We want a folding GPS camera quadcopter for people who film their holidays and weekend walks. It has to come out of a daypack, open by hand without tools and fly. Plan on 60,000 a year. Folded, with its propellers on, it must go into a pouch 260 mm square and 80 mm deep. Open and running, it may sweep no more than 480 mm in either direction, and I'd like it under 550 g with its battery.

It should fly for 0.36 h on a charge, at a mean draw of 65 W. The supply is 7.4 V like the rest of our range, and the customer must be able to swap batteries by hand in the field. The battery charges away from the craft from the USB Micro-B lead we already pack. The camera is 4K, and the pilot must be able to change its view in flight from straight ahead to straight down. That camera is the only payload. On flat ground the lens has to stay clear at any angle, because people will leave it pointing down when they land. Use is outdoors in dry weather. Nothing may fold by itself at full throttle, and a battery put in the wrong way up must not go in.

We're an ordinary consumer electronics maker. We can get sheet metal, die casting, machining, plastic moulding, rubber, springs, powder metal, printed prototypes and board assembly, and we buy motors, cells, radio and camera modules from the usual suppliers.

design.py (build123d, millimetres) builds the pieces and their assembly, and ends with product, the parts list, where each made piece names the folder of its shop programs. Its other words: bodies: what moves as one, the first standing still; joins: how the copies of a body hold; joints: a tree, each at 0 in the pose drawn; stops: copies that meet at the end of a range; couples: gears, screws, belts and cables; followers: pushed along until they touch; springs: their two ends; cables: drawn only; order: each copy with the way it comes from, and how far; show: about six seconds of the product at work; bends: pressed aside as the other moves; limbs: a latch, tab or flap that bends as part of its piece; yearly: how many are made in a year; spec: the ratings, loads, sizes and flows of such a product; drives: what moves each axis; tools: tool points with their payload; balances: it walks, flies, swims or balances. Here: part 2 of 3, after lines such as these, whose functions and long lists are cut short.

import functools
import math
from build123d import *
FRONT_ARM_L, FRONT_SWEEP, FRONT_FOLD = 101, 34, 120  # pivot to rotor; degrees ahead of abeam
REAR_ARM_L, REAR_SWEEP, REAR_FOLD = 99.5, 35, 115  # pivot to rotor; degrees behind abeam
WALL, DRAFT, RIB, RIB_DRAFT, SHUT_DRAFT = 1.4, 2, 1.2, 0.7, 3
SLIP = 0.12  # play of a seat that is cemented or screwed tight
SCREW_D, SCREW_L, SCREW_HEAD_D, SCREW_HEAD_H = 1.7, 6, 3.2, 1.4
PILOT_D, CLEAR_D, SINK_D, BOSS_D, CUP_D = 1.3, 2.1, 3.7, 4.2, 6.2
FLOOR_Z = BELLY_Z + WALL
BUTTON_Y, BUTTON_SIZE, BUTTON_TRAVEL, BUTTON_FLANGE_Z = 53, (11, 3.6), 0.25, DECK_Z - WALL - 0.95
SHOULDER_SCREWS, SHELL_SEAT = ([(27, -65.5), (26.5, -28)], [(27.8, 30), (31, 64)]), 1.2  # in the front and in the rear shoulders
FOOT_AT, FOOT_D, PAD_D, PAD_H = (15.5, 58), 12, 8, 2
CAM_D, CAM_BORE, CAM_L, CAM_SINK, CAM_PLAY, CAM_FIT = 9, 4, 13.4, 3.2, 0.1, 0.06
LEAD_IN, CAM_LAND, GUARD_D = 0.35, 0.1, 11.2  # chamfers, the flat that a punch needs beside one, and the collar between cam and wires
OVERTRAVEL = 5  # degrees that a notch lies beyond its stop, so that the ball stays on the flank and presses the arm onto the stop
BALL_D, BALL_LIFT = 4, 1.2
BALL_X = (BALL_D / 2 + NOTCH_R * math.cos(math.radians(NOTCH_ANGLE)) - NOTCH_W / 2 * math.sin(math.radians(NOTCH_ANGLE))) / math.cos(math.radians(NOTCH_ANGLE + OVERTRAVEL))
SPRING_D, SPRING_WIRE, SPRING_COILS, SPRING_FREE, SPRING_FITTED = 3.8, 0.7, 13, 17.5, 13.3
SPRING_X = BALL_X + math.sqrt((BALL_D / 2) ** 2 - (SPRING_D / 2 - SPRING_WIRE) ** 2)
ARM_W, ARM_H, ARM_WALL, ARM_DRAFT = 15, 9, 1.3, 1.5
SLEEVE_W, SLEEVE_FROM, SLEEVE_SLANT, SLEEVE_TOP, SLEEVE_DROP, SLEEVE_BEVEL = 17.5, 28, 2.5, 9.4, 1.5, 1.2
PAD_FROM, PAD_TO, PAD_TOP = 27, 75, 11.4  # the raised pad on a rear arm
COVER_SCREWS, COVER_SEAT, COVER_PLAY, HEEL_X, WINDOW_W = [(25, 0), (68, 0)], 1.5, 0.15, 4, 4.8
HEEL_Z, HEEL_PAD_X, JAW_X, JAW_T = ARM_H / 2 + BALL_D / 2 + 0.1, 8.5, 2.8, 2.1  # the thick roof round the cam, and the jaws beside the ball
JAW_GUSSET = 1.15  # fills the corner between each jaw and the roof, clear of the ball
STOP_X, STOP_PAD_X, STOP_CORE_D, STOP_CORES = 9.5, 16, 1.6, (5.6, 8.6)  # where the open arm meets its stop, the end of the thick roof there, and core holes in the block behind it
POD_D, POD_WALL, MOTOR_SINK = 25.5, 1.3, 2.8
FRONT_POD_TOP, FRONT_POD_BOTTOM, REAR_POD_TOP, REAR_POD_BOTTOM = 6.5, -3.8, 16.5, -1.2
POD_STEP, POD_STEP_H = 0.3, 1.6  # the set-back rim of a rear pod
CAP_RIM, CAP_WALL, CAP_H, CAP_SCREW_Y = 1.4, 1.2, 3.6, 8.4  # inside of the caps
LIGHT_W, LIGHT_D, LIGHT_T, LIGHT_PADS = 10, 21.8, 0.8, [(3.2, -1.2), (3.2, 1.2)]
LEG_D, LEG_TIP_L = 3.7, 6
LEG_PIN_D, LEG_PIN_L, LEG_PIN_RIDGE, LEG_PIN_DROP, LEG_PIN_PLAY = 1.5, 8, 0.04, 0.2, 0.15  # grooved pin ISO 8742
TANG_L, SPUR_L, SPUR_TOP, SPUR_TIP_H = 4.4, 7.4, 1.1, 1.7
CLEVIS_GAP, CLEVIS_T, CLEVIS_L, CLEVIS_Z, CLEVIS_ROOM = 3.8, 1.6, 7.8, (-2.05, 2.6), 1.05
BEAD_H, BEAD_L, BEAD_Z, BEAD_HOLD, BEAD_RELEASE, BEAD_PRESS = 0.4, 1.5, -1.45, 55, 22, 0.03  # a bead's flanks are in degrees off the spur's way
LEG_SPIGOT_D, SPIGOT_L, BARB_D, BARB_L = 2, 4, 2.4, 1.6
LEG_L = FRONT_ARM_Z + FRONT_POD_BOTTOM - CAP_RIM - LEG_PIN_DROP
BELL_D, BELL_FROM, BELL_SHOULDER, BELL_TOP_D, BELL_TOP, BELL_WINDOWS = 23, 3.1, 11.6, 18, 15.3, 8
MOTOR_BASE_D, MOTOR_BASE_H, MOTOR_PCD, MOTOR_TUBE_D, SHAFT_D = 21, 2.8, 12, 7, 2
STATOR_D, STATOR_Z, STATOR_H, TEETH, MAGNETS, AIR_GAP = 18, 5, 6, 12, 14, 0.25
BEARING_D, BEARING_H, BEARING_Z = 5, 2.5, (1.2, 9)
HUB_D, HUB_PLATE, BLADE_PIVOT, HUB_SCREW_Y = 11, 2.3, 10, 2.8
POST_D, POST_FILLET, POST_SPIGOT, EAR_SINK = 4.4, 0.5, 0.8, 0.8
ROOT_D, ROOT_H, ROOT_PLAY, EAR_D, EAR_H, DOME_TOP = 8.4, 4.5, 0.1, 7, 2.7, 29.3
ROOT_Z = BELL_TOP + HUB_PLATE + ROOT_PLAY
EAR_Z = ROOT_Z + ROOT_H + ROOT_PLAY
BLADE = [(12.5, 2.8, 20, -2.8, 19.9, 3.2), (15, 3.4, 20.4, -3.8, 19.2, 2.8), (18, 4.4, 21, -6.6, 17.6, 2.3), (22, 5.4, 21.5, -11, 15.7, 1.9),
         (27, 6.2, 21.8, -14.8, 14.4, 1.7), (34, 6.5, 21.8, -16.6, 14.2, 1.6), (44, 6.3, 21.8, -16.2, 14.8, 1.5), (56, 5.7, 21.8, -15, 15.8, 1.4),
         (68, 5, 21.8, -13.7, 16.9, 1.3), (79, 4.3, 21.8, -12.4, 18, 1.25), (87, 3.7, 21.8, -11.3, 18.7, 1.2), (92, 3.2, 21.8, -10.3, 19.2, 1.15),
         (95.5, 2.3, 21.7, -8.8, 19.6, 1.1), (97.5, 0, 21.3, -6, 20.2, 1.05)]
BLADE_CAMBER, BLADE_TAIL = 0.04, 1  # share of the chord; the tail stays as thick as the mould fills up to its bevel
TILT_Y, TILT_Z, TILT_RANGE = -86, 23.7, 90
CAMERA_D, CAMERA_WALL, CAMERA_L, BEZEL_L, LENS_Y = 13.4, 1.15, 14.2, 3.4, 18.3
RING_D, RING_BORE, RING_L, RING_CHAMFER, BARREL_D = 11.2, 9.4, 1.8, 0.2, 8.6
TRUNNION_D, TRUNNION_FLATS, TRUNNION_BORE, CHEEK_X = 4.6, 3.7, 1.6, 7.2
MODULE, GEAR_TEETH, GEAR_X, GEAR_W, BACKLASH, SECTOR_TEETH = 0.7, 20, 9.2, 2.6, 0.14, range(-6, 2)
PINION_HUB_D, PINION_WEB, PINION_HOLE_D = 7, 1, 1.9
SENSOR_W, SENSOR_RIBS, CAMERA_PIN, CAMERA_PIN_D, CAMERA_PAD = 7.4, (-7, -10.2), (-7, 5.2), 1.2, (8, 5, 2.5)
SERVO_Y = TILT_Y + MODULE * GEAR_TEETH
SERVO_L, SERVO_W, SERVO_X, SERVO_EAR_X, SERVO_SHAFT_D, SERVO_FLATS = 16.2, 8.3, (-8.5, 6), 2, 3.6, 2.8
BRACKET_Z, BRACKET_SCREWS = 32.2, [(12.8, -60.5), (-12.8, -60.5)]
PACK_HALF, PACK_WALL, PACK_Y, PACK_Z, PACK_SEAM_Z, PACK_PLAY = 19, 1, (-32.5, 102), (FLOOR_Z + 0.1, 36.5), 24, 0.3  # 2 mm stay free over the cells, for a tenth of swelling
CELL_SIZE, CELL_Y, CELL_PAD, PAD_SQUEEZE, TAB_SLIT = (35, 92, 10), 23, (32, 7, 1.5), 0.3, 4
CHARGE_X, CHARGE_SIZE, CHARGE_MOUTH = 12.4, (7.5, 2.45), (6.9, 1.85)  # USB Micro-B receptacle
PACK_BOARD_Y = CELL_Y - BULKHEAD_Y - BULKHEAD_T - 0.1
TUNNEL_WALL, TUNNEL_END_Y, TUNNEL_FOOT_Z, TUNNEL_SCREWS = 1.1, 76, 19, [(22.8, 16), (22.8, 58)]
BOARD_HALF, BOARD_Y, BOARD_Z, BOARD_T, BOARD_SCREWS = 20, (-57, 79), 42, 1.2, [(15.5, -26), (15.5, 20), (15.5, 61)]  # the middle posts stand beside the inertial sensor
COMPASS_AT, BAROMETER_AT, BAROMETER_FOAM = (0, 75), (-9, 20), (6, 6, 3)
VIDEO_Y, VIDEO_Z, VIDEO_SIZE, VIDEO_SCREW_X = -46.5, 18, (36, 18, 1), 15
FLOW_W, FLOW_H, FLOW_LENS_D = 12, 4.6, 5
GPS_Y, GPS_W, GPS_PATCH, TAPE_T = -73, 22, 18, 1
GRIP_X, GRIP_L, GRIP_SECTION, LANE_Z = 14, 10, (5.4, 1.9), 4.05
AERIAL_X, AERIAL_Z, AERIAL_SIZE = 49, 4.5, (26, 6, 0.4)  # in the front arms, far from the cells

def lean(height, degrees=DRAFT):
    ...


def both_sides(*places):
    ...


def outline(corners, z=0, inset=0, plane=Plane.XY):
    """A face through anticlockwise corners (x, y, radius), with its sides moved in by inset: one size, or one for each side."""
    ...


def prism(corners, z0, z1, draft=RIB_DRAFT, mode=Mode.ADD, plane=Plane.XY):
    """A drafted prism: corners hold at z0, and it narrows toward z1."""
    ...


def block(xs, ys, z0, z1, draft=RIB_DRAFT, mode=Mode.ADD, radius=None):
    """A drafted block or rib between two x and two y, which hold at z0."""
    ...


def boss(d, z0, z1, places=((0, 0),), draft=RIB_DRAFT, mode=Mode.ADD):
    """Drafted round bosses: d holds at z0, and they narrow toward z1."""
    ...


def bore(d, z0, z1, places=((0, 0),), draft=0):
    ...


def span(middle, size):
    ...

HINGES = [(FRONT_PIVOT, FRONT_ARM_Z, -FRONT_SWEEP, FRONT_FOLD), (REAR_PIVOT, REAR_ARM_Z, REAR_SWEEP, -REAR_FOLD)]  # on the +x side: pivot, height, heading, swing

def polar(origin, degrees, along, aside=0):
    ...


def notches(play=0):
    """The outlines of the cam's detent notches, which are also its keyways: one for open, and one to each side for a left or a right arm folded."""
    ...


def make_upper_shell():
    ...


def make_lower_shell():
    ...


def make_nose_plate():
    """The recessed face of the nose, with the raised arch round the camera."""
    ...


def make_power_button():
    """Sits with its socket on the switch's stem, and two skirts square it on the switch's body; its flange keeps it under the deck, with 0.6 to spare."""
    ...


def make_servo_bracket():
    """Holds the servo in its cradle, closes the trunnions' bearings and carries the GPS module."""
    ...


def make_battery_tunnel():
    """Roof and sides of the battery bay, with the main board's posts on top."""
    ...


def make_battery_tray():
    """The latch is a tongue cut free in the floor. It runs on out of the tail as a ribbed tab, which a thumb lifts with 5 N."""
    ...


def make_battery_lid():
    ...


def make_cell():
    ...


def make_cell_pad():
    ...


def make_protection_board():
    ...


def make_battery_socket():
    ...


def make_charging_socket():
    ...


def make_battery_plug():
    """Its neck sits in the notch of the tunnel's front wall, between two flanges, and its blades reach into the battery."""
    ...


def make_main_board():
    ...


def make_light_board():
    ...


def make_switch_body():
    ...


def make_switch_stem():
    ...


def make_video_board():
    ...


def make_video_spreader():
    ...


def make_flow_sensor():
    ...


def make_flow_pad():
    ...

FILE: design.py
@functools.cache
def make_barometer_foam():
    """Keeps draught and daylight off the barometer."""
    with BuildPart() as foam:
        Box(*BAROMETER_FOAM, align=(Align.CENTER, Align.CENTER, Align.MIN))
    return foam.part


@functools.cache
def make_camera_pad():
    """Presses the camera into its bearings, and its drag keeps the gears' backlash from rattling."""
    with BuildPart() as pad:
        Box(*CAMERA_PAD, align=(Align.CENTER, Align.CENTER, Align.MAX))
    return pad.part


@functools.cache
def make_gps_tape():
    with BuildPart() as tape:
        Box(GPS_W - 4, GPS_W - 4, TAPE_T, align=(Align.CENTER, Align.CENTER, Align.MIN))
    return tape.part


@functools.cache
def make_gps_board():
    with BuildPart() as board:
        Box(GPS_W - 4, GPS_W - 4, 1.8, align=(Align.CENTER, Align.CENTER, Align.MIN))  # shield can
        with BuildSketch(Plane.XY.offset(1.8)):
            RectangleRounded(GPS_W, GPS_W, 1.5)
        extrude(amount=0.8)
    return board.part


@functools.cache
def make_gps_patch():
    with BuildPart() as patch:
        with BuildSketch(Plane.XY.offset(2.6)):
            RectangleRounded(GPS_PATCH, GPS_PATCH, 2)
        extrude(amount=4)
        boss(2, 6.6, 7, [(0, 1.5)], 20)
    return patch.part


@functools.cache
def make_aerial():
    with BuildPart() as aerial:
        Box(*AERIAL_SIZE, align=(Align.CENTER, Align.CENTER, Align.MIN))
    return aerial.part


@functools.cache
def make_foot_pad():
    with BuildPart() as pad:
        boss(PAD_D, 0, -PAD_H, draft=18)
    return pad.part


# Standard screws and ball
def pan_screw(d, length, head_d, head_h, point):
    with BuildPart() as screw:
        with BuildSketch(Plane.XZ):
            Polygon((0, -length), (0.1 * d if point else 0.38 * d, -length), (d / 2, (0.8 if point else 0.12) * d - length), (d / 2, 0), (head_d / 2, 0),
                    (head_d / 2, head_h / 2), (head_d * 0.33, head_h), (0, head_h), align=None)
        revolve(axis=Axis.Z)
        with Locations((0, 0, head_h)):
            Box(head_d * 0.55, d * 0.25, head_h, mode=Mode.SUBTRACT)
            Box(d * 0.25, head_d * 0.55, head_h, mode=Mode.SUBTRACT)
    return screw.part


@functools.cache
def make_screw():
    return pan_screw(SCREW_D, SCREW_L, SCREW_HEAD_D, SCREW_HEAD_H, True)


@functools.cache
def make_leg_pin():
    """The ridges of its three grooves bite in the leg; its smooth ends turn in the jaws."""
    with BuildPart() as pin:
        boss(LEG_PIN_D, 0, LEG_PIN_L, draft=0)
        chamfer(pin.edges().filter_by(GeomType.CIRCLE), 0.15)
        with BuildSketch(Plane.XY.offset(LEG_PIN_L / 3)):
            with PolarLocations(LEG_PIN_D / 2 + LEG_PIN_RIDGE - 0.3, 3):
                Circle(0.3)
        extrude(amount=LEG_PIN_L / 3)
    return pin.part


@functools.cache
def make_motor_screw():
    return pan_screw(2, 4, 4, 1.6, False)


@functools.cache
def make_hub_screw():
    with BuildPart() as screw:
        boss(1.6, 0, -5, draft=0)
        boss(3, 0, 1.6, draft=0)
        with BuildSketch(Plane.XY.offset(1.6)):
            RegularPolygon(0.75, 6, major_radius=False)
        extrude(amount=-0.9, mode=Mode.SUBTRACT)
    return screw.part


@functools.cache
def make_detent_ball():
    with BuildPart() as ball:
        Sphere(BALL_D / 2)
    return ball.part


# Arms, drawn for the +x side; the others are their mirror images
def arm_sizes(front):
    """Length, top of the pod, bottom of the pod, underside of the pod's cap."""
    length, top, bottom = (FRONT_ARM_L, FRONT_POD_TOP, FRONT_POD_BOTTOM) if front else (REAR_ARM_L, REAR_POD_TOP, REAR_POD_BOTTOM)
    return length, top, bottom, bottom - CAP_RIM


def lane_side(front):
    """The side of the cam that the wires pass; the arm's stop is on the other."""
    return 1 if front else -1


def channel_plan(length, stepped, inset=0):
    """Outline of an arm from its round heel to its rotor axis; a front arm steps out to a wider sleeve."""
    root, sleeve, step = ARM_W / 2 - inset, SLEEVE_W / 2 - inset, SLEEVE_FROM + inset * 1.5
    right = [(step + SLEEVE_SLANT, -root), (step + SLEEVE_SLANT + 1, -sleeve), (length, -sleeve)] if stepped else [(length, -root)]
    left = [(length, sleeve), (step - SLEEVE_SLANT + 1, sleeve), (step - SLEEVE_SLANT, root)] if stepped else [(length, root)]
    return [(-root, -root, root - 0.3), *right, *left, (-root, root, root - 0.3)]


def pod_ramp(inset=0):
    """The slope from the top of a front arm down to its pod."""
    return Plane((FRONT_ARM_L - POD_D / 2 + 1, 0, FRONT_POD_TOP), z_dir=(0.45, 0, 1)).offset(-inset)


@functools.cache
def arm_form(front):
    length, pod_top, pod_bottom, _ = arm_sizes(front)
    with BuildPart() as form:
        prism(channel_plan(SLEEVE_FROM + 6 if front else length, False), 0, ARM_H, ARM_DRAFT)
        if front:
            half, knee = SLEEVE_W / 2, SLEEVE_TOP - SLEEVE_BEVEL
            sleeve = [(SLEEVE_FROM + SLEEVE_SLANT, -half), (length, -half), (length, half), (SLEEVE_FROM - SLEEVE_SLANT, half)]
            with BuildPart():
                loft([outline(sleeve, -SLEEVE_DROP, 0.05), outline(sleeve), outline(sleeve, knee, lean(knee, ARM_DRAFT)),
                      outline(sleeve, SLEEVE_TOP, [SLEEVE_BEVEL, 0.3, SLEEVE_BEVEL, 0.5])], ruled=True)
                split(bisect_by=pod_ramp(), keep=Keep.BOTTOM)
            prism([(39, 3.8), (76, 3.8), (80, 12), (35, 12)], SLEEVE_TOP + 1, SLEEVE_TOP - 0.35, 20, Mode.SUBTRACT)  # shallow facet on the rear edge
        else:
            edge = ARM_W / 2 - lean(ARM_H, ARM_DRAFT) - 0.05
            pad = [(PAD_FROM, -1.5), (PAD_TO + 4, -1.5), (PAD_TO + 4, edge), (PAD_FROM, edge)]
            loft([outline(pad, ARM_H - 0.1), outline(pad, PAD_TOP, [3.5, 5, 0.3, 0.5])], ruled=True)
        if front:
            boss(POD_D, 0, pod_top, [(length, 0)], 1)
        else:
            boss(POD_D, 0, pod_top - POD_STEP_H, [(length, 0)])
            boss(POD_D - 2 * POD_STEP, 0, pod_top, [(length, 0)])
        boss(POD_D, 0, pod_bottom, [(length, 0)], 1)
    return form.part


@functools.cache
def arm_room(front, wall=ARM_WALL):
    """The channel, the inside of the pod under the motor's floor, the window between them and the open heel."""
    length, pod_top, pod_bottom, _ = arm_sizes(front)
    floor = pod_top - MOTOR_SINK - wall * WALL / ARM_WALL
    with BuildPart() as room:
        prism(channel_plan(length, front, wall - lean(2, ARM_DRAFT)), -2, ARM_H - wall, ARM_DRAFT)
        if front:
            split(bisect_by=pod_ramp(wall), keep=Keep.BOTTOM)
        else:
            block((PAD_FROM + 0.5 + wall, PAD_TO - 1.5 - wall), (1 + wall, ARM_W / 2 - wall - 0.5), ARM_H - wall - 0.5, PAD_TOP - wall, 3)  # the pad is hollow
        boss(POD_D - 2 * (ARM_WALL - wall), -2, ARM_H, [(length, 0)], 1, Mode.SUBTRACT)
        boss(POD_D - 2 * wall - 0.1, pod_bottom - 0.5, floor, [(length, 0)], 1)
        block((length - POD_D / 2 - 2, length - POD_D / 2 + 2.2), span(0, WINDOW_W), min(ARM_H - ARM_WALL - 0.1, pod_top - 1.2), pod_bottom - 0.5, -SHUT_DRAFT)
        block((length - POD_D / 2 + 1.7, length - 7.2), span(0, WINDOW_W - 0.4), pod_top - MOTOR_SINK + 0.2, floor - 1, -SHUT_DRAFT)
        block((-ARM_W, HEEL_X), (0, lane_side(front) * ARM_W), HEEL_Z, -2, -SHUT_DRAFT)
    return room.part


def motor_holes(length=0):
    return [polar((length, 0), 45 + k * 90, MOTOR_PCD / 2) for k in range(4)]


def arm(front):
    length, pod_top, _, cap_z = arm_sizes(front)
    seat, board_top, ceiling = pod_top - MOTOR_SINK, cap_z + CAP_H + LIGHT_T, ARM_H - ARM_WALL + 0.3
    cap_screws, guide, spring_end = [(length, CAP_SCREW_Y), (length, -CAP_SCREW_Y)], BALL_D / 2 + 0.03, SPRING_X + SPRING_FITTED
    with BuildPart() as room:
        add(arm_room(front))
        with BuildPart(mode=Mode.SUBTRACT):
            boss(GUARD_D, ceiling, ARM_WALL + 0.05)  # a collar keeps the wires off the cam; it is open for the ball
            block((0, CAM_D), span(0, 2 * guide + 1), ARM_H, 0, 0, Mode.SUBTRACT)
            boss(BOSS_D, ceiling, COVER_SEAT + CAP_WALL, COVER_SCREWS)
            boss(BOSS_D, seat - 0.5, board_top, cap_screws)
            for side in (1, -1):
                block(span(length, 2.2), (side * CAP_SCREW_Y, side * (POD_D / 2 - 0.6)), seat - 0.6, board_top + 0.3)
            block((-ARM_W, HEEL_PAD_X + 0.3), span(0, ARM_W), ceiling, HEEL_Z)
            for side in (1, -1):  # the guide of the detent's spring, and two jaws that take the ball's side thrust
                block((HEEL_PAD_X - 1, spring_end + 0.5), (side * guide, side * (guide + WALL)), ceiling, ARM_WALL + 0.05)
                block((JAW_X, HEEL_PAD_X), (side * guide, side * (guide + JAW_T)), ceiling, ARM_WALL + 0.05)
                with BuildSketch(Plane.YZ.offset(JAW_X)):
                    gusset = [(guide + 0.3, HEEL_Z + 0.3), (guide - JAW_GUSSET - 0.3, HEEL_Z + 0.3), (guide + 0.3, HEEL_Z - JAW_GUSSET - 0.3)]
                    Polygon(*[(side * y, z) for y, z in gusset][::side], align=None)
                extrude(amount=HEEL_PAD_X - JAW_X - 0.5)
            stop = -lane_side(front)  # a half collar and a cored block lead the stop's force into the cam
            block((0, STOP_X + 2), (stop * (guide + 0.5), stop * ARM_W / 2), ceiling, ARM_WALL + 0.05)
            block((-ARM_W, 1), (stop * 0.5, stop * ARM_W / 2), ceiling, ARM_WALL + 0.05)
            block((HEEL_PAD_X, STOP_PAD_X), (-stop * (guide + 0.5), stop * ARM_W / 2), ceiling, HEEL_Z)
            block((spring_end - 0.05, spring_end + WALL), span(0, 2 * guide + 2), ceiling, ARM_WALL + 0.05)
            block((HEEL_PAD_X, spring_end + 0.5), span(0, RIB), ceiling, HEEL_Z)
            block((HEEL_PAD_X + 3, spring_end + LEAD_IN), span(0, 2 * (guide + LEAD_IN)), ARM_WALL, ARM_WALL + 1.2, 20, Mode.SUBTRACT)  # the spring's lead-in
    with BuildPart() as part:
        add(arm_form(front))
        add(room.part, mode=Mode.SUBTRACT)
        bore(BELL_D - 0.3, seat, pod_top + 1, [(length, 0)], -1)
        bore(CAM_D + CAM_PLAY, HEEL_Z, ARM_H)
        bore(CAM_D + CAM_PLAY, HEEL_Z, 0, draft=-0.55)
        bore(STOP_CORE_D, ARM_WALL, HEEL_Z - 0.5, [(x, stop * CAM_D / 2) for x in STOP_CORES], 0.55)
        bore(2.2, seat, seat - WALL - 0.1, motor_holes(length))
        bore(5.5, seat, seat - WALL - 0.1, [(length, 0)])
        bore(PILOT_D + 0.05, COVER_SEAT + CAP_WALL, COVER_SEAT + SCREW_L + 0.5, COVER_SCREWS, 0.55)
        bore(PILOT_D + 0.05, board_top, board_top + SCREW_L, cap_screws, 0.55)
    return part.part


def mirrored(piece):
    with BuildPart() as other:
        add(mirror(piece, Plane.XZ, mode=Mode.PRIVATE))
    return other.part


@functools.cache
def make_front_arm_left():
    return arm(True)


@functools.cache
def make_front_arm_right():
    return mirrored(make_front_arm_left())


@functools.cache
def make_rear_arm_left():
    return arm(False)


@functools.cache
def make_rear_arm_right():
    return mirrored(make_rear_arm_left())


def arm_cover(front):
    """Closes the channel from below and is the lower bearing of the hinge."""
    length, gap = arm_sizes(front)[0], ARM_WALL + COVER_PLAY
    root, sleeve, step = ARM_W / 2 - gap, SLEEVE_W / 2 - gap, SLEEVE_FROM + SLEEVE_SLANT + 3.5
    side = [(step, root), (step + 1.5, sleeve), (length, sleeve)] if front else [(length, root)]
    with BuildPart() as cover:
        prism([(-root, -root, root - 0.3), *[(x, -y) for x, y in side], *side[::-1], (-root, root, root - 0.3)], 0, ARM_WALL, ARM_DRAFT)
        bore(POD_D + 2 * COVER_PLAY, -1, 2, [(length, 0)])
        boss(CUP_D, ARM_WALL, COVER_SEAT + CAP_WALL, COVER_SCREWS, 3)
        block((CAM_D / 2 + 0.4, SPRING_X + SPRING_FITTED - 0.4), span(0, RIB), ARM_WALL, ARM_H - HEEL_Z)
        bore(CAM_D + CAM_PLAY, 0, ARM_WALL)
        bore(SINK_D, COVER_SEAT, 0, COVER_SCREWS, -1)
        bore(CLEAR_D, 0, COVER_SEAT + CAP_WALL, COVER_SCREWS)
    return cover.part


@functools.cache
def make_front_arm_cover():
    return arm_cover(True)


@functools.cache
def make_rear_arm_cover():
    return arm_cover(False)


@functools.cache
def make_wire_sleeve():
    """Shrunk round an arm's wires and bedded in hot-melt on its wall, so that folding doesn't pull on the solder joints.."""
    with BuildPart() as sleeve:
        with BuildSketch(Plane.YZ):
            SlotOverall(*GRIP_SECTION, rotation=90)
            SlotOverall(GRIP_SECTION[0] - 0.6, GRIP_SECTION[1] - 0.6, rotation=90, mode=Mode.SUBTRACT)
        extrude(amount=GRIP_L / 2, both=True)
    return sleeve.part


@functools.cache
def make_hinge_cam():
    """The arm's journal. It is keyed to the lower shell."""
    inner, outer, slope = CAM_BORE / 2, CAM_D / 2, lean(LEAD_IN, 40)
    end = [(inner, slope), (inner + CAM_LAND, slope), (inner + CAM_LAND + LEAD_IN, 0), (outer - CAM_LAND - LEAD_IN, 0), (outer - CAM_LAND, slope), (outer, slope)]
    with BuildPart() as cam:
        with BuildSketch(Plane.XZ):
            Polygon(*end, *[(radius, CAM_L - z) for radius, z in reversed(end)], align=None)
        revolve(axis=Axis.Z)
        with BuildSketch():
            for corners in notches():
                Polygon(*corners, align=None)
        extrude(amount=CAM_L, mode=Mode.SUBTRACT)
    return cam.part


@functools.cache
def make_detent_spring():
    with BuildPart() as spring:
        boss(SPRING_D, 0, SPRING_FITTED, draft=0)
        bore(SPRING_D - 2 * SPRING_WIRE, 0, SPRING_FITTED)
    return spring.part


CAP_SCREWS, CAP_SEAT, CAP_SPIGOT_D = [(0, CAP_SCREW_Y), (0, -CAP_SCREW_Y)], CAP_H - CAP_WALL, POD_D - 2 * POD_WALL - 0.5
CLEVIS_Y, CLEVIS_ROOT_X, LEG_CHANNEL_TOP = CLEVIS_GAP / 2 + CLEVIS_T, LEG_D / 2 + 0.01, LEG_D / 2 - LEG_PIN_DROP + 0.05


def cap_dish():
    """A clear dish with a bevelled rim, which enters the pod; two posts clamp the light board."""
    with BuildSketch(Plane.XZ) as profile:
        Polygon((0, 0), (POD_D / 2 - 0.9, 0), (POD_D / 2 - 0.2, CAP_RIM / 2), (POD_D / 2 - 0.15, CAP_RIM), (0, CAP_RIM), align=None)
    revolve(profile.sketch, Axis.Z)
    boss(CAP_SPIGOT_D, 0, CAP_H - 0.8, draft=0)
    bore(CAP_SPIGOT_D - 2 * CAP_WALL, CAP_WALL, CAP_H, draft=-2)
    with BuildPart() as posts:
        boss(CUP_D - 0.2, CAP_WALL, CAP_H, CAP_SCREWS, 2)
        boss(CAP_SPIGOT_D, 0, CAP_H, draft=0, mode=Mode.INTERSECT)
    add(posts.part)


def cap_sinks():
    boss(SINK_D - 0.2, CAP_SEAT, -1, CAP_SCREWS, -1)


def leg_channels(more=0):
    """In the cap's underside: the channel that the leg folds into, and the way in for its pin."""
    block((-POD_D, -CLEVIS_L), span(0, LEG_D + 0.4 + 2 * more), LEG_CHANNEL_TOP, -4, -SHUT_DRAFT)
    block(span(0, LEG_PIN_D + 0.4 + 2 * more), (CLEVIS_Y + 0.1, POD_D), LEG_PIN_D / 2 - LEG_PIN_DROP + 0.15, -4, -SHUT_DRAFT)


def pivot_pin(reach):
    """The holes in the two jaws, in which the leg's pin turns."""
    return Solid.make_cylinder((LEG_PIN_D + LEG_PIN_PLAY) / 2, CLEVIS_Y + reach, Plane((0, -CLEVIS_Y, -LEG_PIN_DROP), z_dir=(0, 1, 0)))


@functools.cache
def make_rear_light_cap():
    with BuildPart() as cap:
        cap_dish()
        with BuildPart(mode=Mode.SUBTRACT):
            cap_sinks()
        bore(CLEAR_D, 0, CAP_H, CAP_SCREWS)
    return cap.part


@functools.cache
def make_front_light_cap():
    """Carries the leg's clevis: two jaws that stand free in a window of the floor, on a root that is the leg's stop.."""
    (bottom, top), gap, crest = CLEVIS_Z, CLEVIS_GAP / 2, CLEVIS_GAP / 2 - BEAD_H
    window_x, window_y = -CLEVIS_L - CLEVIS_ROOM, CLEVIS_Y + CLEVIS_ROOM
    with BuildPart() as cap:
        cap_dish()
        block((0.8 - CAP_SPIGOT_D / 2, window_x + 0.5), span(0, LEG_D + 0.6 + 2 * CAP_WALL), CAP_WALL, LEG_CHANNEL_TOP + CAP_WALL - 0.15)  # roofs of the two channels
        block(span(0, LEG_PIN_D + 2.2), (CLEVIS_Y, CAP_SCREW_Y - 1), CAP_WALL, CAP_WALL + 0.7)
        block((CLEVIS_ROOT_X, CLEVIS_ROOT_X + RIB), span(0, 2 * CAP_SCREW_Y), CAP_WALL, top)  # a rib takes the landing to the posts
        with BuildPart(mode=Mode.SUBTRACT):
            block((window_x, CLEVIS_ROOT_X), span(0, 2 * window_y), 0, CAP_H, 0)
            leg_channels()
            cap_sinks()
        for end in CLEVIS_Z:
            block((-CLEVIS_L, CLEVIS_ROOT_X + 2.3), span(0, 2 * CLEVIS_Y), CAP_WALL / 2, end, 0)
        block((-CLEVIS_L - 0.5, CLEVIS_ROOT_X), span(0, 2 * gap), BEAD_Z, CAP_H, -0.55, Mode.SUBTRACT)
        block((-CLEVIS_L - 0.5, CLEVIS_ROOT_X), span(0, 2 * gap), BEAD_Z, bottom, 0, Mode.SUBTRACT)
        with BuildSketch(Plane.YZ.offset(-CLEVIS_L)):
            deep = BEAD_H + 0.1
            bead = [(crest, BEAD_Z), (crest + deep, BEAD_Z - lean(deep, 90 - BEAD_HOLD)), (crest + deep, BEAD_Z + lean(deep, 90 - BEAD_RELEASE))]
            for side in (1, -1):
                Polygon(*[(side * y, z) for y, z in bead][::side], align=None)
        extrude(amount=BEAD_L)
        bore(CLEAR_D, 0, CAP_H, CAP_SCREWS)
        add(pivot_pin(CLEVIS_Y), mode=Mode.SUBTRACT)
    return cap.part


@functools.cache
def make_leg():
    """The origin is on its pin; it folds toward -x."""
    end, half = LEG_TIP_L - LEG_L, LEG_D / 2
    with BuildPart() as leg:
        with BuildSketch(Plane.XZ):  # tang and spur
            Polygon((0, -SPUR_TOP), (-SPUR_L, -SPUR_TOP), (-SPUR_L, -SPUR_TOP - SPUR_TIP_H), (-half, -TANG_L), (0, -TANG_L), align=None)
        extrude(amount=half, both=True)
        for side in (1, -1):  # the spur's edges lie on the beads
            flank = Plane((0, side * (CLEVIS_GAP / 2 - BEAD_H), BEAD_Z + LEG_PIN_DROP), z_dir=(0, side, lean(1, BEAD_HOLD)))
            split(bisect_by=flank.offset(BEAD_PRESS), keep=Keep.BOTTOM)
        with BuildSketch(Plane.XZ):
            Circle(half)
            Rectangle(LEG_D, TANG_L, align=(Align.CENTER, Align.MAX))
            Circle(LEG_PIN_D / 2, mode=Mode.SUBTRACT)
        extrude(amount=half, both=True)
        boss(LEG_D - 0.02, -TANG_L, end, draft=0)
        boss(LEG_SPIGOT_D, end, end - SPIGOT_L + BARB_L, draft=0)
        boss(BARB_D, end - SPIGOT_L + BARB_L, end - SPIGOT_L, draft=14)  # a barb that keeps the tip on
        with Locations((half - 0.45, 0, end + 3)):  # a nub for the fingernail
            Box(1.7, 1.2, 1.8)
    return leg.part


@functools.cache
def make_leg_tip():
    with BuildPart() as tip:
        boss(LEG_D, 0, -LEG_TIP_L, draft=1)
        fillet(tip.edges().group_by(Axis.Z)[0], 1.4)
        bore(LEG_SPIGOT_D - 0.2, 0, -SPIGOT_L - 0.2)
    return tip.part


# Propeller
def blade_section(r, lead_y, lead_z, trail_y, trail_z, thickness):
    """A cambered section with a round nose and a thin trailing edge, in the blade's coordinates."""
    chord = math.hypot(lead_y - trail_y, lead_z - trail_z)
    stations = [(0.02, 0.48, 0), (0.08, 0.8, 0), (0.3, 1, 0), (0.6, 0.78, 0.22), (0.82, 0.33, 0.67), (0.94, 0.04, 0.9), (1, 0, 0.38)]  # share of the chord, of the thickness and of the tail's
    tail = max(BLADE_TAIL, thickness - 0.8)
    round_it = [*[(-1, *station) for station in reversed(stations)], (0, 0, 0, 0), *[(1, *station) for station in stations]]
    skin = [Vector(r - BLADE_PIVOT, lead_y + (trail_y - lead_y) * u, lead_z + (trail_z - lead_z) * u + 4 * BLADE_CAMBER * chord * u * (1 - u) + side * (thickness * full + tail * thin) / 2)
            for side, u, full, thin in round_it]
    return Face(Wire([Edge.make_spline(skin, parameters=[side * math.sqrt(u) for side, u, *_ in round_it]), Edge.make_line(skin[-1], skin[0])]))


@functools.cache
def aerofoil():
    with BuildPart() as foil:
        loft([blade_section(*row) for row in BLADE])
    return foil.part


@functools.cache
def make_blade_ccw():
    """Turns anticlockwise seen from above. The origin is on its pivot, at the height of the motor's seat."""
    middle = ROOT_Z + ROOT_H / 2
    with BuildPart() as blade:
        with BuildSketch(Plane.XZ):
            with BuildLine():
                Polyline((0, ROOT_Z), (ROOT_D / 2 - 0.4, ROOT_Z), (ROOT_D / 2, ROOT_Z + 0.4), (ROOT_D / 2, ROOT_Z + ROOT_H - 0.4), (ROOT_D / 2 - 0.4, ROOT_Z + ROOT_H), (0, ROOT_Z + ROOT_H), close=True)
            make_face()
        revolve(axis=Axis.Z)
        block((-ROOT_D, 0.35 - ROOT_D / 2), span(0, ROOT_D), ROOT_Z, ROOT_Z + ROOT_H, 0, Mode.SUBTRACT)  # a flat for the gate
        add(aerofoil())
        bore(POST_D + 0.15, middle, ROOT_Z + ROOT_H, draft=-0.55)
        bore(POST_D + 0.15, middle, ROOT_Z, draft=-0.55)
        bore(POST_D + 0.15 + 2 * POST_FILLET, ROOT_Z, ROOT_Z + POST_FILLET + 0.1, draft=45)  # clears the post's fillet
    return blade.part


@functools.cache
def make_blade_cw():
    return mirrored(make_blade_ccw())


BLADE_PIVOTS, HUB_SCREWS = both_sides((BLADE_PIVOT, 0)), [(0, HUB_SCREW_Y), (0, -HUB_SCREW_Y)]


def yoke(z, end_d):
    """The outline of the hub's plate: a round middle that tapers to a round end at each pivot."""
    with BuildSketch(Plane.XY.offset(z)) as sketch:
        with BuildLine():
            slope = math.degrees(math.acos((HUB_D - end_d) / 2 / BLADE_PIVOT))
            near, far = polar((0, 0), slope, HUB_D / 2), polar((BLADE_PIVOT, 0), slope, end_d / 2)
            ThreePointArc(far, (BLADE_PIVOT + end_d / 2, 0), (far[0], -far[1]))
            Line(far, near)
            Line((far[0], -far[1]), (near[0], -near[1]))
            mirror(about=Plane.YZ)
            for side in (1, -1):
                ThreePointArc((near[0], side * near[1]), (0, side * HUB_D / 2), (-near[0], side * near[1]))
        make_face()
    return sketch.sketch


@functools.cache
def make_hub():
    """Centred on the motor's shaft and screwed to its bell; the blades swing on its two posts."""
    plate_top = BELL_TOP + HUB_PLATE
    with BuildPart() as hub:
        extrude(yoke(BELL_TOP, EAR_D), amount=HUB_PLATE)
        chamfer(hub.edges().group_by(Axis.Z)[0], 0.5)
        boss(POST_D, plate_top, EAR_Z + POST_SPIGOT, BLADE_PIVOTS, 0.55)
        chamfer(hub.edges().group_by(Axis.Z)[-1], 0.25)
        fillet([edge for edge in hub.edges().filter_by(GeomType.CIRCLE) if math.isclose(edge.radius, POST_D / 2)], POST_FILLET)
        bore(PILOT_D, EAR_Z + POST_SPIGOT, plate_top + 0.2, BLADE_PIVOTS)
        bore(SHAFT_D + 0.1, BELL_TOP, plate_top)
        bore(1.8, BELL_TOP, plate_top, HUB_SCREWS)
    return hub.part


@functools.cache
def make_hub_cap():
    """The domed spinner. An ear over each blade's root takes the post's end, so that the post is borne at both ends."""
    top, skirt, wall = EAR_Z + EAR_H, BELL_TOP + HUB_PLATE + 0.1, 1
    with BuildPart() as cap:
        with BuildSketch(Plane.XY.offset(EAR_Z)):
            SlotCenterToCenter(2 * BLADE_PIVOT, EAR_D)
        extrude(amount=EAR_H)
        fillet(cap.edges().group_by(Axis.Z)[-1], 0.7)
        for inset, mode in ((0, Mode.ADD), (wall, Mode.SUBTRACT)):
            radius = HUB_D / 2 - inset
            with BuildSketch(Plane.XZ):
                with BuildLine():
                    waist = [(radius + 0.02, skirt), (radius - 0.08, top)] if inset else [(radius - 0.05, skirt), (radius, EAR_Z), (radius - 0.04, top)]
                    Polyline((0, DOME_TOP - inset), (0, skirt), *waist)
                    TangentArc((0, DOME_TOP - inset), waist[-1], tangent=(1, 0))
                make_face()
            revolve(axis=Axis.Z, mode=mode)
        bore(SINK_D, top - EAR_SINK, top, BLADE_PIVOTS, -1)
        bore(POST_D - 0.05, EAR_Z, EAR_Z + POST_SPIGOT, BLADE_PIVOTS)
        bore(CLEAR_D - 0.2, EAR_Z, top, BLADE_PIVOTS)
    return cap.part


# The bought 1806 outrunner, in its parts
@functools.cache
def make_motor_base():
    with BuildPart() as base:
        boss(MOTOR_BASE_D, 0, MOTOR_BASE_H, draft=0)
        boss(MOTOR_TUBE_D, 0, BEARING_Z[1] + BEARING_H, draft=0)
        bore(BEARING_D - 1, 0, BELL_TOP)
        bore(BEARING_D, 0, BEARING_Z[0] + BEARING_H)
        bore(BEARING_D, BEARING_Z[1], BELL_TOP)
        bore(2, 0, MOTOR_BASE_H, motor_holes())
        block((-MOTOR_BASE_D, -6), span(0, WINDOW_W), 0, MOTOR_BASE_H, 0, Mode.SUBTRACT)  # the leads leave here
    return base.part


@functools.cache
def make_motor_stator():
    with BuildPart() as stator:
        with BuildSketch(Plane.XY.offset(STATOR_Z)):
            Circle(STATOR_D / 2)
            Circle(STATOR_D / 2 - 0.6, mode=Mode.SUBTRACT)
            with PolarLocations(STATOR_D / 2, TEETH, 180 / TEETH):
                Rectangle(2, 1, mode=Mode.SUBTRACT)
            Circle(MOTOR_TUBE_D / 2 + 1.2)
            with PolarLocations(STATOR_D / 2 - 2.5, TEETH):
                Rectangle(4.4, 1.2)
            Circle(MOTOR_TUBE_D / 2, mode=Mode.SUBTRACT)
        extrude(amount=STATOR_H)
    return stator.part


@functools.cache
def make_motor_winding():
    with BuildPart() as winding:
        with BuildSketch(Plane.XY.offset(STATOR_Z - 1.3)):
            with PolarLocations(STATOR_D / 2 - 2.45, TEETH):
                Trapezoid(3.7, 3.2, 80, rotation=90)
        extrude(amount=STATOR_H + 2.6)
        boss(12, STATOR_Z - 1.3, STATOR_Z - 0.3, draft=0)  # the links between the coils
        bore(9.6, 0, BELL_TOP)
        add(make_motor_stator(), mode=Mode.SUBTRACT)
    return winding.part


@functools.cache
def make_motor_magnets():
    """The steel ring with its fourteen magnets."""
    with BuildPart() as ring:
        with BuildSketch(Plane.XY.offset(STATOR_Z - 0.3)):
            Circle(BELL_D / 2 - 0.5)
            Circle(STATOR_D / 2 + AIR_GAP, mode=Mode.SUBTRACT)
            with PolarLocations(STATOR_D / 2 + AIR_GAP, MAGNETS):
                Rectangle(2.2, 0.8, mode=Mode.SUBTRACT)
        extrude(amount=STATOR_H + 0.6)
    return ring.part


@functools.cache
def make_motor_bell():
    with BuildPart() as bell:
        with BuildSketch(Plane.XZ):
            Polygon((BELL_D / 2 - 0.5, BELL_FROM), (BELL_D / 2, BELL_FROM), (BELL_D / 2, BELL_SHOULDER), (BELL_TOP_D / 2, BELL_TOP), (SHAFT_D / 2, BELL_TOP), (SHAFT_D / 2, 11.7),
                    (4.3, 11.7), (4.3, BELL_TOP - 1.3), (BELL_TOP_D / 2 - 0.5, BELL_TOP - 1.3), (BELL_D / 2 - 0.5, BELL_SHOULDER - 0.3), align=None)
        revolve(axis=Axis.Z)
        with BuildSketch(Plane.XY.offset(BELL_SHOULDER + 0.9)):
            with PolarLocations(BELL_D / 2 - 0.6, BELL_WINDOWS, 180 / BELL_WINDOWS):
                RectangleRounded(4, 5.2, 0.8)
        extrude(amount=1.7, mode=Mode.SUBTRACT)
        bore(1.6, BELL_TOP, 11.7, HUB_SCREWS)
    return bell.part


@functools.cache
def make_motor_shaft():
    with BuildPart() as shaft:
        boss(SHAFT_D, 0, BELL_TOP + HUB_PLATE - 0.3, draft=0)
        chamfer(shaft.edges().filter_by(GeomType.CIRCLE), 0.3)
        boss(4, BEARING_Z[0] - 0.5, BEARING_Z[0] - 0.1, draft=0)  # its E-clip
    return shaft.part


@functools.cache
def make_motor_bearing():
    with BuildPart() as bearing:
        boss(BEARING_D, 0, BEARING_H, draft=0)
        bore(SHAFT_D + 0.04, 0, BEARING_H)
    return bearing.part


# Camera: the origin is on its tilt axis, and it looks along -y
def double_d(d, flats, x):
    """A round shaft along x with two flats."""
    with BuildSketch(Plane.YZ.offset(x)) as sketch:
        Circle(d / 2)
        Rectangle(d, flats, mode=Mode.INTERSECT)
    return sketch.sketch

def capsule(inset):
    """The camera's outside, or with an inset the room in it."""
    radius, neck = CAMERA_D / 2 - inset, (BARREL_D / 2 + 0.1 if inset else RING_D / 2 - 0.05)
    step, end = -CAMERA_L + inset, RING_L - LENS_Y
    mouth = [] if inset else [(BARREL_D / 2 + 0.1, end)]
    with BuildSketch() as sketch:
        with BuildLine():
            Polyline((radius, 0), (radius, step + lean(radius - neck, 3)), (neck, step), (neck, end + lean(neck - BARREL_D / 2 - 0.1, 3)), *mouth, (0, end), (0, radius))
            RadiusArc((0, radius), (radius, 0), radius)
        make_face()
    return sketch.sketch


@functools.cache
def make_camera_shell():
    """One half of the camera's housing, with a hollow trunnion; the other half is the same piece turned over."""
    pin_y, pin_z = CAMERA_PIN
    with BuildPart() as room:  # two ribs square the sensor with the tilt axis
        revolve(capsule(CAMERA_WALL), Axis.Y)
        with BuildSketch(Plane.YZ):
            with Locations(*[(y, 0) for y in SENSOR_RIBS]):
                Rectangle(1, 2 * CAMERA_D)
            with Locations((pin_y, pin_z), (pin_y, -pin_z)):
                Circle(CAMERA_PIN_D / 2 + 0.9)
        extrude(amount=CAMERA_D / 2, taper=-0.55, mode=Mode.SUBTRACT)
        pocket = SENSOR_W / 2 + 0.02
        prism([(SENSOR_RIBS[1] - 1, -pocket), (-4.5, -pocket), (-4.5, pocket), (SENSOR_RIBS[1] - 1, pocket)], pocket, 0, -0.55, plane=Plane.YZ)
    with BuildPart() as shell:
        revolve(capsule(0), Axis.Y)
        with BuildSketch(Plane.YZ.offset(CAMERA_D / 2 - 1.5)):
            Circle(TRUNNION_D / 2 + 0.9)
        extrude(amount=CHEEK_X - 0.15 - CAMERA_D / 2 + 1.5, taper=1)
        with BuildSketch(Plane.YZ.offset(CHEEK_X - 0.15)):
            Circle(TRUNNION_D / 2)
        extrude(amount=GEAR_X - CHEEK_X + 0.15, taper=0.6)
        loft([double_d(TRUNNION_D - 0.1 - 2 * lean(x, 0.6), TRUNNION_FLATS - 2 * lean(x, 0.6), GEAR_X + x) for x in (0, GEAR_W)], ruled=True)
        chamfer(shell.edges().group_by(Axis.X)[-1], 0.2)
        add(room.part, mode=Mode.SUBTRACT)
        with BuildSketch(Plane.YZ):
            Circle(TRUNNION_BORE / 2 + lean(GEAR_X + GEAR_W, 0.6))
        extrude(amount=GEAR_X + GEAR_W, taper=0.6, mode=Mode.SUBTRACT)
        split(bisect_by=Plane.YZ)
        with BuildSketch(Plane.YZ):  # a pin and a hole align the halves
            with Locations((pin_y, pin_z)):
                Circle(CAMERA_PIN_D / 2)
        extrude(amount=-1.1, taper=3)
        with BuildSketch(Plane.YZ):
            with Locations((pin_y, -pin_z)):
                Circle(CAMERA_PIN_D / 2 + 0.03)
        extrude(amount=1.3, mode=Mode.SUBTRACT)
    return shell.part


@functools.cache
def make_camera_bezel():
    """The black ring that holds the two halves together; its z points out of the lens."""
    with BuildPart() as bezel:
        boss(CAMERA_D, 0, BEZEL_L)
        fillet(bezel.edges().group_by(Axis.Z)[-1], 0.4)
        bore(RING_D + SLIP, BEZEL_L, 0, draft=-0.55)
    return bezel.part


@functools.cache
def make_lens_ring():
    with BuildPart() as ring:
        boss(RING_D, 0, RING_L, draft=0)
        chamfer(ring.edges().group_by(Axis.Z)[-1], RING_CHAMFER)
        bore(RING_BORE, 0, RING_L)
    return ring.part


@functools.cache
def make_camera_module():
    """Sensor board, holder and M7 lens; z points out of the lens, from the tilt axis."""
    front = LENS_Y - RING_L
    with BuildPart() as module:
        block(span(0, SENSOR_W), span(0, SENSOR_W), 5.5, CAMERA_L - CAMERA_WALL - 0.1, 0)
        boss(BARREL_D, 11, front, draft=0)
        boss(RING_BORE - 0.1, front, LENS_Y - 0.3, draft=0)
        with Locations((0, 0, LENS_Y - 0.3 + 5.2)):
            Sphere(6, mode=Mode.SUBTRACT)
    return module.part


def gear_face(teeth, phase):
    """Involute teeth, module 0.7 at 20 degrees, as an outline across x; teeth are numbered from the one at phase degrees past +y."""
    pitch = MODULE * GEAR_TEETH / 2
    base, root, tip = pitch * math.cos(math.radians(20)), pitch - 1.25 * MODULE, pitch + MODULE

    def half_angle(radius):
        involute = lambda a: math.tan(a) - a
        return math.degrees((math.pi * MODULE - BACKLASH) / 4 / pitch + involute(math.radians(20)) - involute(math.acos(min(base / radius, 1))))

    with BuildSketch(Plane.YZ.offset(GEAR_X)) as sketch:
        with BuildLine():
            feet = []
            for k in teeth:
                middle = phase + k * 360 / GEAR_TEETH
                flanks = [[polar((0, 0), middle + side * half_angle(r), r) for r in (root, base, pitch, tip)] for side in (-1, 1)]
                for flank in flanks:
                    Line(*flank[:2])
                    ThreePointArc(*flank[1:])
                Line(flanks[0][-1], flanks[1][-1])
                feet += [flanks[0][0], flanks[1][0]]
            for a, b in zip(feet[1::2], feet[2::2]):
                Line(a, b)
            if len(teeth) == GEAR_TEETH:
                Line(feet[-1], feet[0])
            else:
                Polyline(feet[-1], (0, 0), feet[0])
        make_face()
        Circle(TRUNNION_D / 2 + 1.5)
    return sketch.sketch


@functools.cache
def make_tilt_sector():
    with BuildPart() as sector:
        extrude(gear_face(SECTOR_TEETH, 0), amount=GEAR_W)
        extrude(double_d(TRUNNION_D - 0.1 + SLIP, TRUNNION_FLATS + SLIP, GEAR_X), amount=GEAR_W, mode=Mode.SUBTRACT)
    return sector.part


@functools.cache
def make_tilt_pinion():
    with BuildPart() as pinion:
        extrude(gear_face(range(GEAR_TEETH), 180 / GEAR_TEETH), amount=GEAR_W)
        extrude(double_d(SERVO_SHAFT_D + SLIP, SERVO_FLATS + SLIP, GEAR_X), amount=GEAR_W, mode=Mode.SUBTRACT)
        with BuildSketch(Plane.YZ.offset(GEAR_X + GEAR_W)):  # the web that its screw draws onto the servo's shaft
            Circle(PINION_HUB_D / 2)
            Circle(PINION_HOLE_D / 2, mode=Mode.SUBTRACT)
        extrude(amount=PINION_WEB)
    return pinion.part


@functools.cache
def make_servo_case():
    """A 2 g servo."""
    middle = (SERVO_L - SERVO_W) / 2
    with BuildPart() as case:
        block(SERVO_X, span(middle, SERVO_L), -SERVO_W / 2, SERVO_W / 2, 0)
        block((SERVO_EAR_X, SERVO_EAR_X + 1), span(middle, SERVO_L + 5.6), -SERVO_W / 2, SERVO_W / 2, 0)
        with BuildSketch(Plane.YZ.offset(SERVO_X[1])):
            Circle(SERVO_W / 2 - 0.4)
        extrude(amount=GEAR_X - 0.5 - SERVO_X[1])
        with BuildSketch(Plane.YZ.offset(SERVO_X[1] - 3)):
            Circle(SERVO_SHAFT_D / 2 + 0.03)
        extrude(amount=GEAR_X, mode=Mode.SUBTRACT)
    return case.part


@functools.cache
def make_servo_output():
    with BuildPart() as output:
        with BuildSketch(Plane.YZ.offset(SERVO_X[1] - 2.9)):
            Circle(SERVO_SHAFT_D / 2)
        extrude(amount=GEAR_X - SERVO_X[1] + 2.9)
        extrude(double_d(SERVO_SHAFT_D, SERVO_FLATS, GEAR_X), amount=GEAR_W)
        with BuildSketch(Plane.YZ.offset(GEAR_X + GEAR_W)):
            Circle(PILOT_D / 2)
        extrude(amount=-SCREW_L, mode=Mode.SUBTRACT)
    return output.part


class Corner:
    """One arm with its rotor. The craft's left is +x; rest is where the rotor and its two loose blades have stopped."""

    def __init__(self, number, name, side, front, rest):
        self.number, self.name, self.side, self.front = number, name, side, front
        pivot, z, heading, swing = HINGES[not front]
        self.heading, self.swing, self.hand = 90 - side * (90 - heading), side * swing, -side if front else side  # hand 1 turns anticlockwise
        self.length, pod_top, _, cap_z = arm_sizes(front)
        self.seat, self.rest, self.lane = pod_top - MOTOR_SINK, rest, lane_side(front)
        self.arm = Location((side * pivot[0], pivot[1], z), (0, 0, self.heading))
        self.cam = self.arm * Location((0, 0, -CAM_SINK), (0, 0, -math.copysign(OVERTRAVEL, self.swing)))
        self.motor = self.arm * Pos(self.length, 0, self.seat)
        self.rotor = self.motor * Rot(0, 0, rest[0] - self.heading)
        self.blades = [self.rotor * Rot(0, 0, 180 * k) * Pos(BLADE_PIVOT, 0, 0) * Rot(0, 0, rest[1 + k]) for k in (0, 1)]
        self.cap = self.arm * Pos(self.length, 0, cap_z)
        self.leg = self.cap * Pos(0, 0, -LEG_PIN_DROP)


CORNERS = [Corner(1, "front left", 1, True, (55, 1, -3)), Corner(2, "front right", -1, True, (-55, 2, 6)),
           Corner(3, "rear left", 1, False, (-48, -4, 10)), Corner(4, "rear right", -1, False, (50, -2, 2))]
FRONT, REAR = CORNERS[:2], CORNERS[2:]
UPSIDE_DOWN, ALONG_X, FORWARD = Rot(180, 0, 0), Rot(0, 90, 0), Rot(90, 0, 0)
CAMERA, SERVO = Pos(0, TILT_Y, TILT_Z), Pos(0, SERVO_Y, TILT_Z)
BOARD_TOP, BRACKET_TOP, CELL_Z = BOARD_Z + BOARD_T, BRACKET_Z + RIB + 0.1, PACK_Z[0] + PACK_WALL
LANE_Y = ARM_W / 2 - ARM_WALL - lean(LANE_Z, ARM_DRAFT) - GRIP_SECTION[1] / 2  # where the wires run in an arm
AERIAL_Y = SLEEVE_W / 2 - ARM_WALL - lean(AERIAL_Z, ARM_DRAFT)  # on the wall across from the wires
AERIALS = [c.arm * Location((AERIAL_X, -c.side * AERIAL_Y, AERIAL_Z), (-c.side * (90 + ARM_DRAFT), 0, 0)) for c in FRONT]
CELL_PADS = [Location((0, CELL_Y + way * CELL_SIZE[1] / 2, PACK_SEAM_Z + side * (TAB_SLIT + CELL_PAD[1]) / 2), (-90 * way, 0, 0)) for side in (-1, 1) for way in (-1, 1)]
SHELL_SCREWS = [Pos(x, y, z - SHELL_SEAT) * UPSIDE_DOWN for (pivot, arm_z, *_), screws in zip(HINGES, SHOULDER_SCREWS)
                for places, z in (([pivot], arm_z - CAM_SINK), (screws, arm_z + 2)) for x, y in both_sides(*places)]

if __name__ == "__main__":
    screw = make_screw()
    assembly = Compound(children=[
        Location() * make_lower_shell(),  # Lower shell-1
        Location() * make_upper_shell(),  # Upper shell-1
        Location() * make_nose_plate(),  # Nose plate-1
        *[place * screw for place in SHELL_SCREWS],  # Shell screw
        *[Pos(x, y, PAD_H) * make_foot_pad() for x, y in both_sides(FOOT_AT)],  # Foot pad
        Location() * make_battery_tunnel(),  # Battery tunnel-1
        *[Pos(x, y, TUNNEL_FOOT_Z + RIB) * screw for x, y in both_sides(*TUNNEL_SCREWS)],  # Tunnel screw
        Pos(0, PACK_Y[0], PACK_SEAM_Z) * make_battery_plug(),  # Battery plug-1
        *[place * make_aerial() for place in AERIALS],  # Aerial
        Pos(0, 0, BOARD_Z) * make_main_board(),  # Main board-1
        *[Pos(x, y, BOARD_TOP) * screw for x, y in both_sides(*BOARD_SCREWS)],  # Board screw
        Pos(*BAROMETER_AT, BOARD_TOP) * make_barometer_foam(),  # Barometer foam-1
        Pos(0, BUTTON_Y, BOARD_TOP) * make_switch_body(),  # Power switch body-1
        Pos(0, BUTTON_Y, BOARD_TOP) * make_switch_stem(),  # Power switch stem-1
        Pos(0, BUTTON_Y, 0) * make_power_button(),  # Power button-1
        Pos(0, VIDEO_Y, FLOOR_Z) * make_flow_sensor(),  # Optical flow sensor-1
        Pos(0, VIDEO_Y, FLOOR_Z + FLOW_H) * make_flow_pad(),  # Sensor pad-1
        Pos(0, VIDEO_Y, VIDEO_Z) * make_video_board(),  # Video module-1
        Pos(0, VIDEO_Y, VIDEO_Z + VIDEO_SIZE[2]) * make_video_spreader(),  # Video heat spreader-1
        *[Pos(x, y, VIDEO_Z + VIDEO_SIZE[2]) * screw for x, y in both_sides((VIDEO_SCREW_X, VIDEO_Y))],  # Video screw
        Location() * make_servo_bracket(),  # Servo bracket-1
        *[Pos(x, y, BRACKET_TOP) * screw for x, y in BRACKET_SCREWS],  # Bracket screw
        Pos(0, TILT_Y, BRACKET_Z) * make_camera_pad(),  # Camera pad-1
        Pos(0, GPS_Y, BRACKET_TOP) * make_gps_tape(),  # GPS tape-1
        Pos(0, GPS_Y, BRACKET_TOP + TAPE_T) * make_gps_board(),  # GPS module-1
        Pos(0, GPS_Y, BRACKET_TOP + TAPE_T) * make_gps_patch(),  # GPS patch antenna-1
        SERVO * make_servo_case(),  # Tilt servo case-1
        SERVO * make_servo_output(),  # Tilt servo output-1
        SERVO * make_tilt_pinion(),  # Tilt pinion-1
        SERVO * Pos(GEAR_X + GEAR_W + PINION_WEB, 0, 0) * ALONG_X * screw,  # Pinion screw-1
        CAMERA * make_tilt_sector(),  # Tilt sector-1
        *[CAMERA * Rot(0, turn, 0) * make_camera_shell() for turn in (0, 180)],  # Camera shell
        CAMERA * FORWARD * make_camera_module(),  # Camera module-1
        CAMERA * FORWARD * Pos(0, 0, CAMERA_L) * make_camera_bezel(),  # Camera bezel-1
        CAMERA * FORWARD * Pos(0, 0, LENS_Y - RING_L) * make_lens_ring(),  # Lens ring-1
        Location() * make_battery_tray(),  # Battery tray-1
        Location() * make_battery_lid(),  # Battery lid-1
        *[Pos(0, CELL_Y, CELL_Z + k * CELL_SIZE[2]) * make_cell() for k in (0, 1)],  # Battery cell
        *[place * make_cell_pad() for place in CELL_PADS],  # Cell pad
        Pos(0, PACK_BOARD_Y, PACK_SEAM_Z) * make_protection_board(),  # Battery protection board-1
        Pos(0, PACK_Y[0], PACK_SEAM_Z) * make_battery_socket(),  # Battery socket-1
        Pos(CHARGE_X, PACK_Y[0], PACK_SEAM_Z) * make_charging_socket(),  # Battery charging socket-1
        CORNERS[0].arm * make_front_arm_left(),  # Front left arm-1
        CORNERS[1].arm * make_front_arm_right(),  # Front right arm-1
        CORNERS[2].arm * make_rear_arm_left(),  # Rear left arm-1
        CORNERS[3].arm * make_rear_arm_right(),  # Rear right arm-1
        *[c.arm * make_front_arm_cover() for c in FRONT],  # Front arm cover
        *[c.arm * make_rear_arm_cover() for c in REAR],  # Rear arm cover
        *[c.arm * Pos(x, y, COVER_SEAT) * UPSIDE_DOWN * screw for c in CORNERS for x, y in COVER_SCREWS],  # Cover screw
        *[c.arm * Pos(GRIP_X, c.side * c.lane * LANE_Y, LANE_Z) * Rot(c.side * c.lane * ARM_DRAFT, 0, 0) * make_wire_sleeve() for c in CORNERS],  # Wire sleeve
        *[c.cam * make_hinge_cam() for c in CORNERS],  # Hinge cam
        *[c.arm * Pos(BALL_X, 0, ARM_H / 2) * make_detent_ball() for c in CORNERS],  # Detent ball
        *[c.arm * Pos(SPRING_X, 0, ARM_H / 2) * ALONG_X * make_detent_spring() for c in CORNERS],  # Detent spring
        *[c.cap * Pos(0, 0, CAP_H + LIGHT_T) * UPSIDE_DOWN * make_light_board() for c in CORNERS],  # Light board
        *[c.cap * make_front_light_cap() for c in FRONT],  # Front light cap
        *[c.cap * make_rear_light_cap() for c in REAR],  # Rear light cap
        *[c.cap * Pos(x, y, CAP_SEAT) * UPSIDE_DOWN * screw for c in CORNERS for x, y in CAP_SCREWS],  # Light cap screw
        *[c.leg * make_leg() for c in FRONT],  # Leg
        *[c.leg * Pos(0, 0, LEG_TIP_L - LEG_L) * make_leg_tip() for c in FRONT],  # Leg tip
        *[c.leg * Pos(0, LEG_PIN_L / 2, 0) * FORWARD * make_leg_pin() for c in FRONT],  # Leg pin
        *[c.motor * make_motor_base() for c in CORNERS],  # Motor base
        *[c.motor * make_motor_stator() for c in CORNERS],  # Motor stator
        *[c.motor * make_motor_winding() for c in CORNERS],  # Motor winding
        *[c.motor * Pos(0, 0, z) * make_motor_bearing() for c in CORNERS for z in BEARING_Z],  # Motor bearing
        *[c.rotor * make_motor_bell() for c in CORNERS],  # Motor bell
        *[c.rotor * make_motor_magnets() for c in CORNERS],  # Motor magnet ring
        *[c.rotor * make_motor_shaft() for c in CORNERS],  # Motor shaft
        *[c.motor * Pos(x, y, -WALL) * UPSIDE_DOWN * make_motor_screw() for c in CORNERS for x, y in motor_holes()],  # Motor screw, nylon patch
        *[c.rotor * make_hub() for c in CORNERS],  # Propeller hub
        *[c.rotor * Pos(x, y, BELL_TOP + HUB_PLATE) * make_hub_screw() for c in CORNERS for x, y in HUB_SCREWS],  # Hub screw, thread lock
        *[place * make_blade_ccw() for c in CORNERS if c.hand > 0 for place in c.blades],  # Propeller blade CCW
        *[place * make_blade_cw() for c in CORNERS if c.hand < 0 for place in c.blades],  # Propeller blade CW
        *[c.rotor * make_hub_cap() for c in CORNERS],  # Spinner
        *[c.rotor * Pos(x, y, EAR_Z + EAR_H - EAR_SINK) * screw for c in CORNERS for x, y in BLADE_PIVOTS],  # Spinner screw
    ])


def at(place, *point):
    return [round(v, 3) for v in (place * Pos(*point)).position]


def way(place, *direction):
    return [round(v, 5) for v in ((place * Pos(*direction)).position - place.position).normalized()]


def copies(name, count, of=1):
    """The names of a piece's copies: count of them."""
    return [f"{name}-{(of - 1) * count + k + 1}" for k in range(count)]


def made(folder, material, finish):
    return {"folder": folder, "material": material, "finish": finish}


def tapped(d, pitch, places, z0, z1):
    return [{"male": False, "d": d, "pitch": pitch, "from": [x, y, z0], "to": [x, y, z1]} for x, y in places]


def put(names, source=(0, 0, 1), travel=30):
    return {"put": names if isinstance(names, list) else [names], "from": list(source), "travel": travel}


GREY, BLACK, SMOKE = "#b2b3b0 plastic", "#18181a plastic", "#4a4845 plastic"
UP, DOWN, AFT, AHEAD, LEFT = [0, 0, 1], [0, 0, -1], [0, 1, 0], [0, -1, 0], [1, 0, 0]
TAPPING = {"bought": f"TAPPING {SCREW_D}x{SCREW_L}"}
MOTOR_SCREW, HUB_SCREW = "Motor screw, nylon patch", "Hub screw, thread lock"  # liquid thread lock would crack the arms
MOTOR = "brushless outrunner motor 1806, 1500 KV, 7.4 V, 8 A, sensorless"
SERVO_UNIT = "micro servo 2 g, 5 V, plastic gears 200:1 with potentiometer, 0.03 N m"
PACK = "lithium polymer battery 2S 7.4 V 3.5 Ah 15C, with protection board, USB charger, thermistor and blade socket"
VIDEO, GPS = "4K video encoder and 5 GHz Wi-Fi module, 5 V 1.5 W", "GPS module with 18 mm patch antenna, 5 V 0.2 W"
SWITCH = "push button for boards, 6 mm square, 6 mm high, 1.6 N, with its own return spring"

pieces = {
    "Lower shell": made("lower_shell", "ABS", GREY), "Upper shell": made("upper_shell", "ABS", GREY), "Nose plate": made("nose_plate", "ABS", GREY),
    "Power button": made("power_button", "ABS", GREY), "Servo bracket": made("servo_bracket", "ABS", BLACK), "Battery tunnel": made("battery_tunnel", "ABS", BLACK),
    "Battery tray": made("battery_tray", "PC-ABS V0", GREY), "Battery lid": made("battery_lid", "PC-ABS V0", GREY),
    "Front left arm": made("front_arm_left", "PC-ABS", GREY), "Front right arm": made("front_arm_right", "PC-ABS", GREY),
    "Rear left arm": made("rear_arm_left", "PC-ABS", GREY), "Rear right arm": made("rear_arm_right", "PC-ABS", GREY),
    "Front arm cover": made("front_arm_cover", "PC-ABS", GREY), "Rear arm cover": made("rear_arm_cover", "PC-ABS", GREY),
    "Hinge cam": made("hinge_cam", "sintered steel", "blackened steel"), "Detent spring": made("detent_spring", "stainless steel 304", "stainless steel"),
    "Front light cap": made("front_light_cap", "PC", "clear"), "Rear light cap": made("rear_light_cap", "PC", "clear"),
    "Leg": made("leg", "PA6-GF30", GREY), "Leg tip": made("leg_tip", "TPE", "black rubber"),
    "Propeller hub": made("hub", "PA6-GF30", BLACK), "Spinner": made("hub_cap", "PA6-GF30", BLACK),
    "Propeller blade CCW": made("blade_ccw", "PA6-GF30", SMOKE), "Propeller blade CW": made("blade_cw", "PA6-GF30", SMOKE),
    "Camera shell": made("camera_shell", "ABS", GREY), "Camera bezel": made("camera_bezel", "ABS", BLACK), "Lens ring": made("lens_ring", "aluminium 6061-T6", "aluminium"),
    "Tilt sector": made("tilt_sector", "ABS", BLACK), "Tilt pinion": made("tilt_pinion", "acetal (POM)", "white plastic"),
    "Main board": made("main_board", "FR4", "green"), "Light board": made("light_board", "FR4", "white"),
    "Cell pad": made("cell_pad", "foam", "black foam"),
    **{f"{name} screw": TAPPING for name in ("Shell", "Tunnel", "Board", "Video", "Bracket", "Cover", "Light cap", "Spinner", "Pinion")},
    MOTOR_SCREW: {"bought": "ISO7045 M2x4"}, HUB_SCREW: {"bought": "ISO4762 M1.6x5"},
    "Leg pin": {"bought": "grooved pin ISO 8742 1.5 x 8, knurled by three grooves in its middle third", "material": "stainless steel", "finish": "stainless steel", "grams": 0.11},
    "Detent ball": {"bought": f"BALL {BALL_D}"}, "Foot pad": {"bought": f"FOOT {PAD_D}x{PAD_H}"},
    "Motor base": {"bought": MOTOR, "material": "aluminium", "finish": "aluminium", "grams": 2.7, "threads": tapped(2, 0.4, motor_holes(), 0, MOTOR_BASE_H)},
    "Motor stator": {"bought": MOTOR, "material": "silicon steel", "finish": "dark green paint", "grams": 5},
    "Motor winding": {"bought": MOTOR, "material": "copper", "finish": "copper", "grams": 3.8},
    "Motor bearing": {"bought": MOTOR, "material": "steel", "finish": "steel", "grams": 0.2},
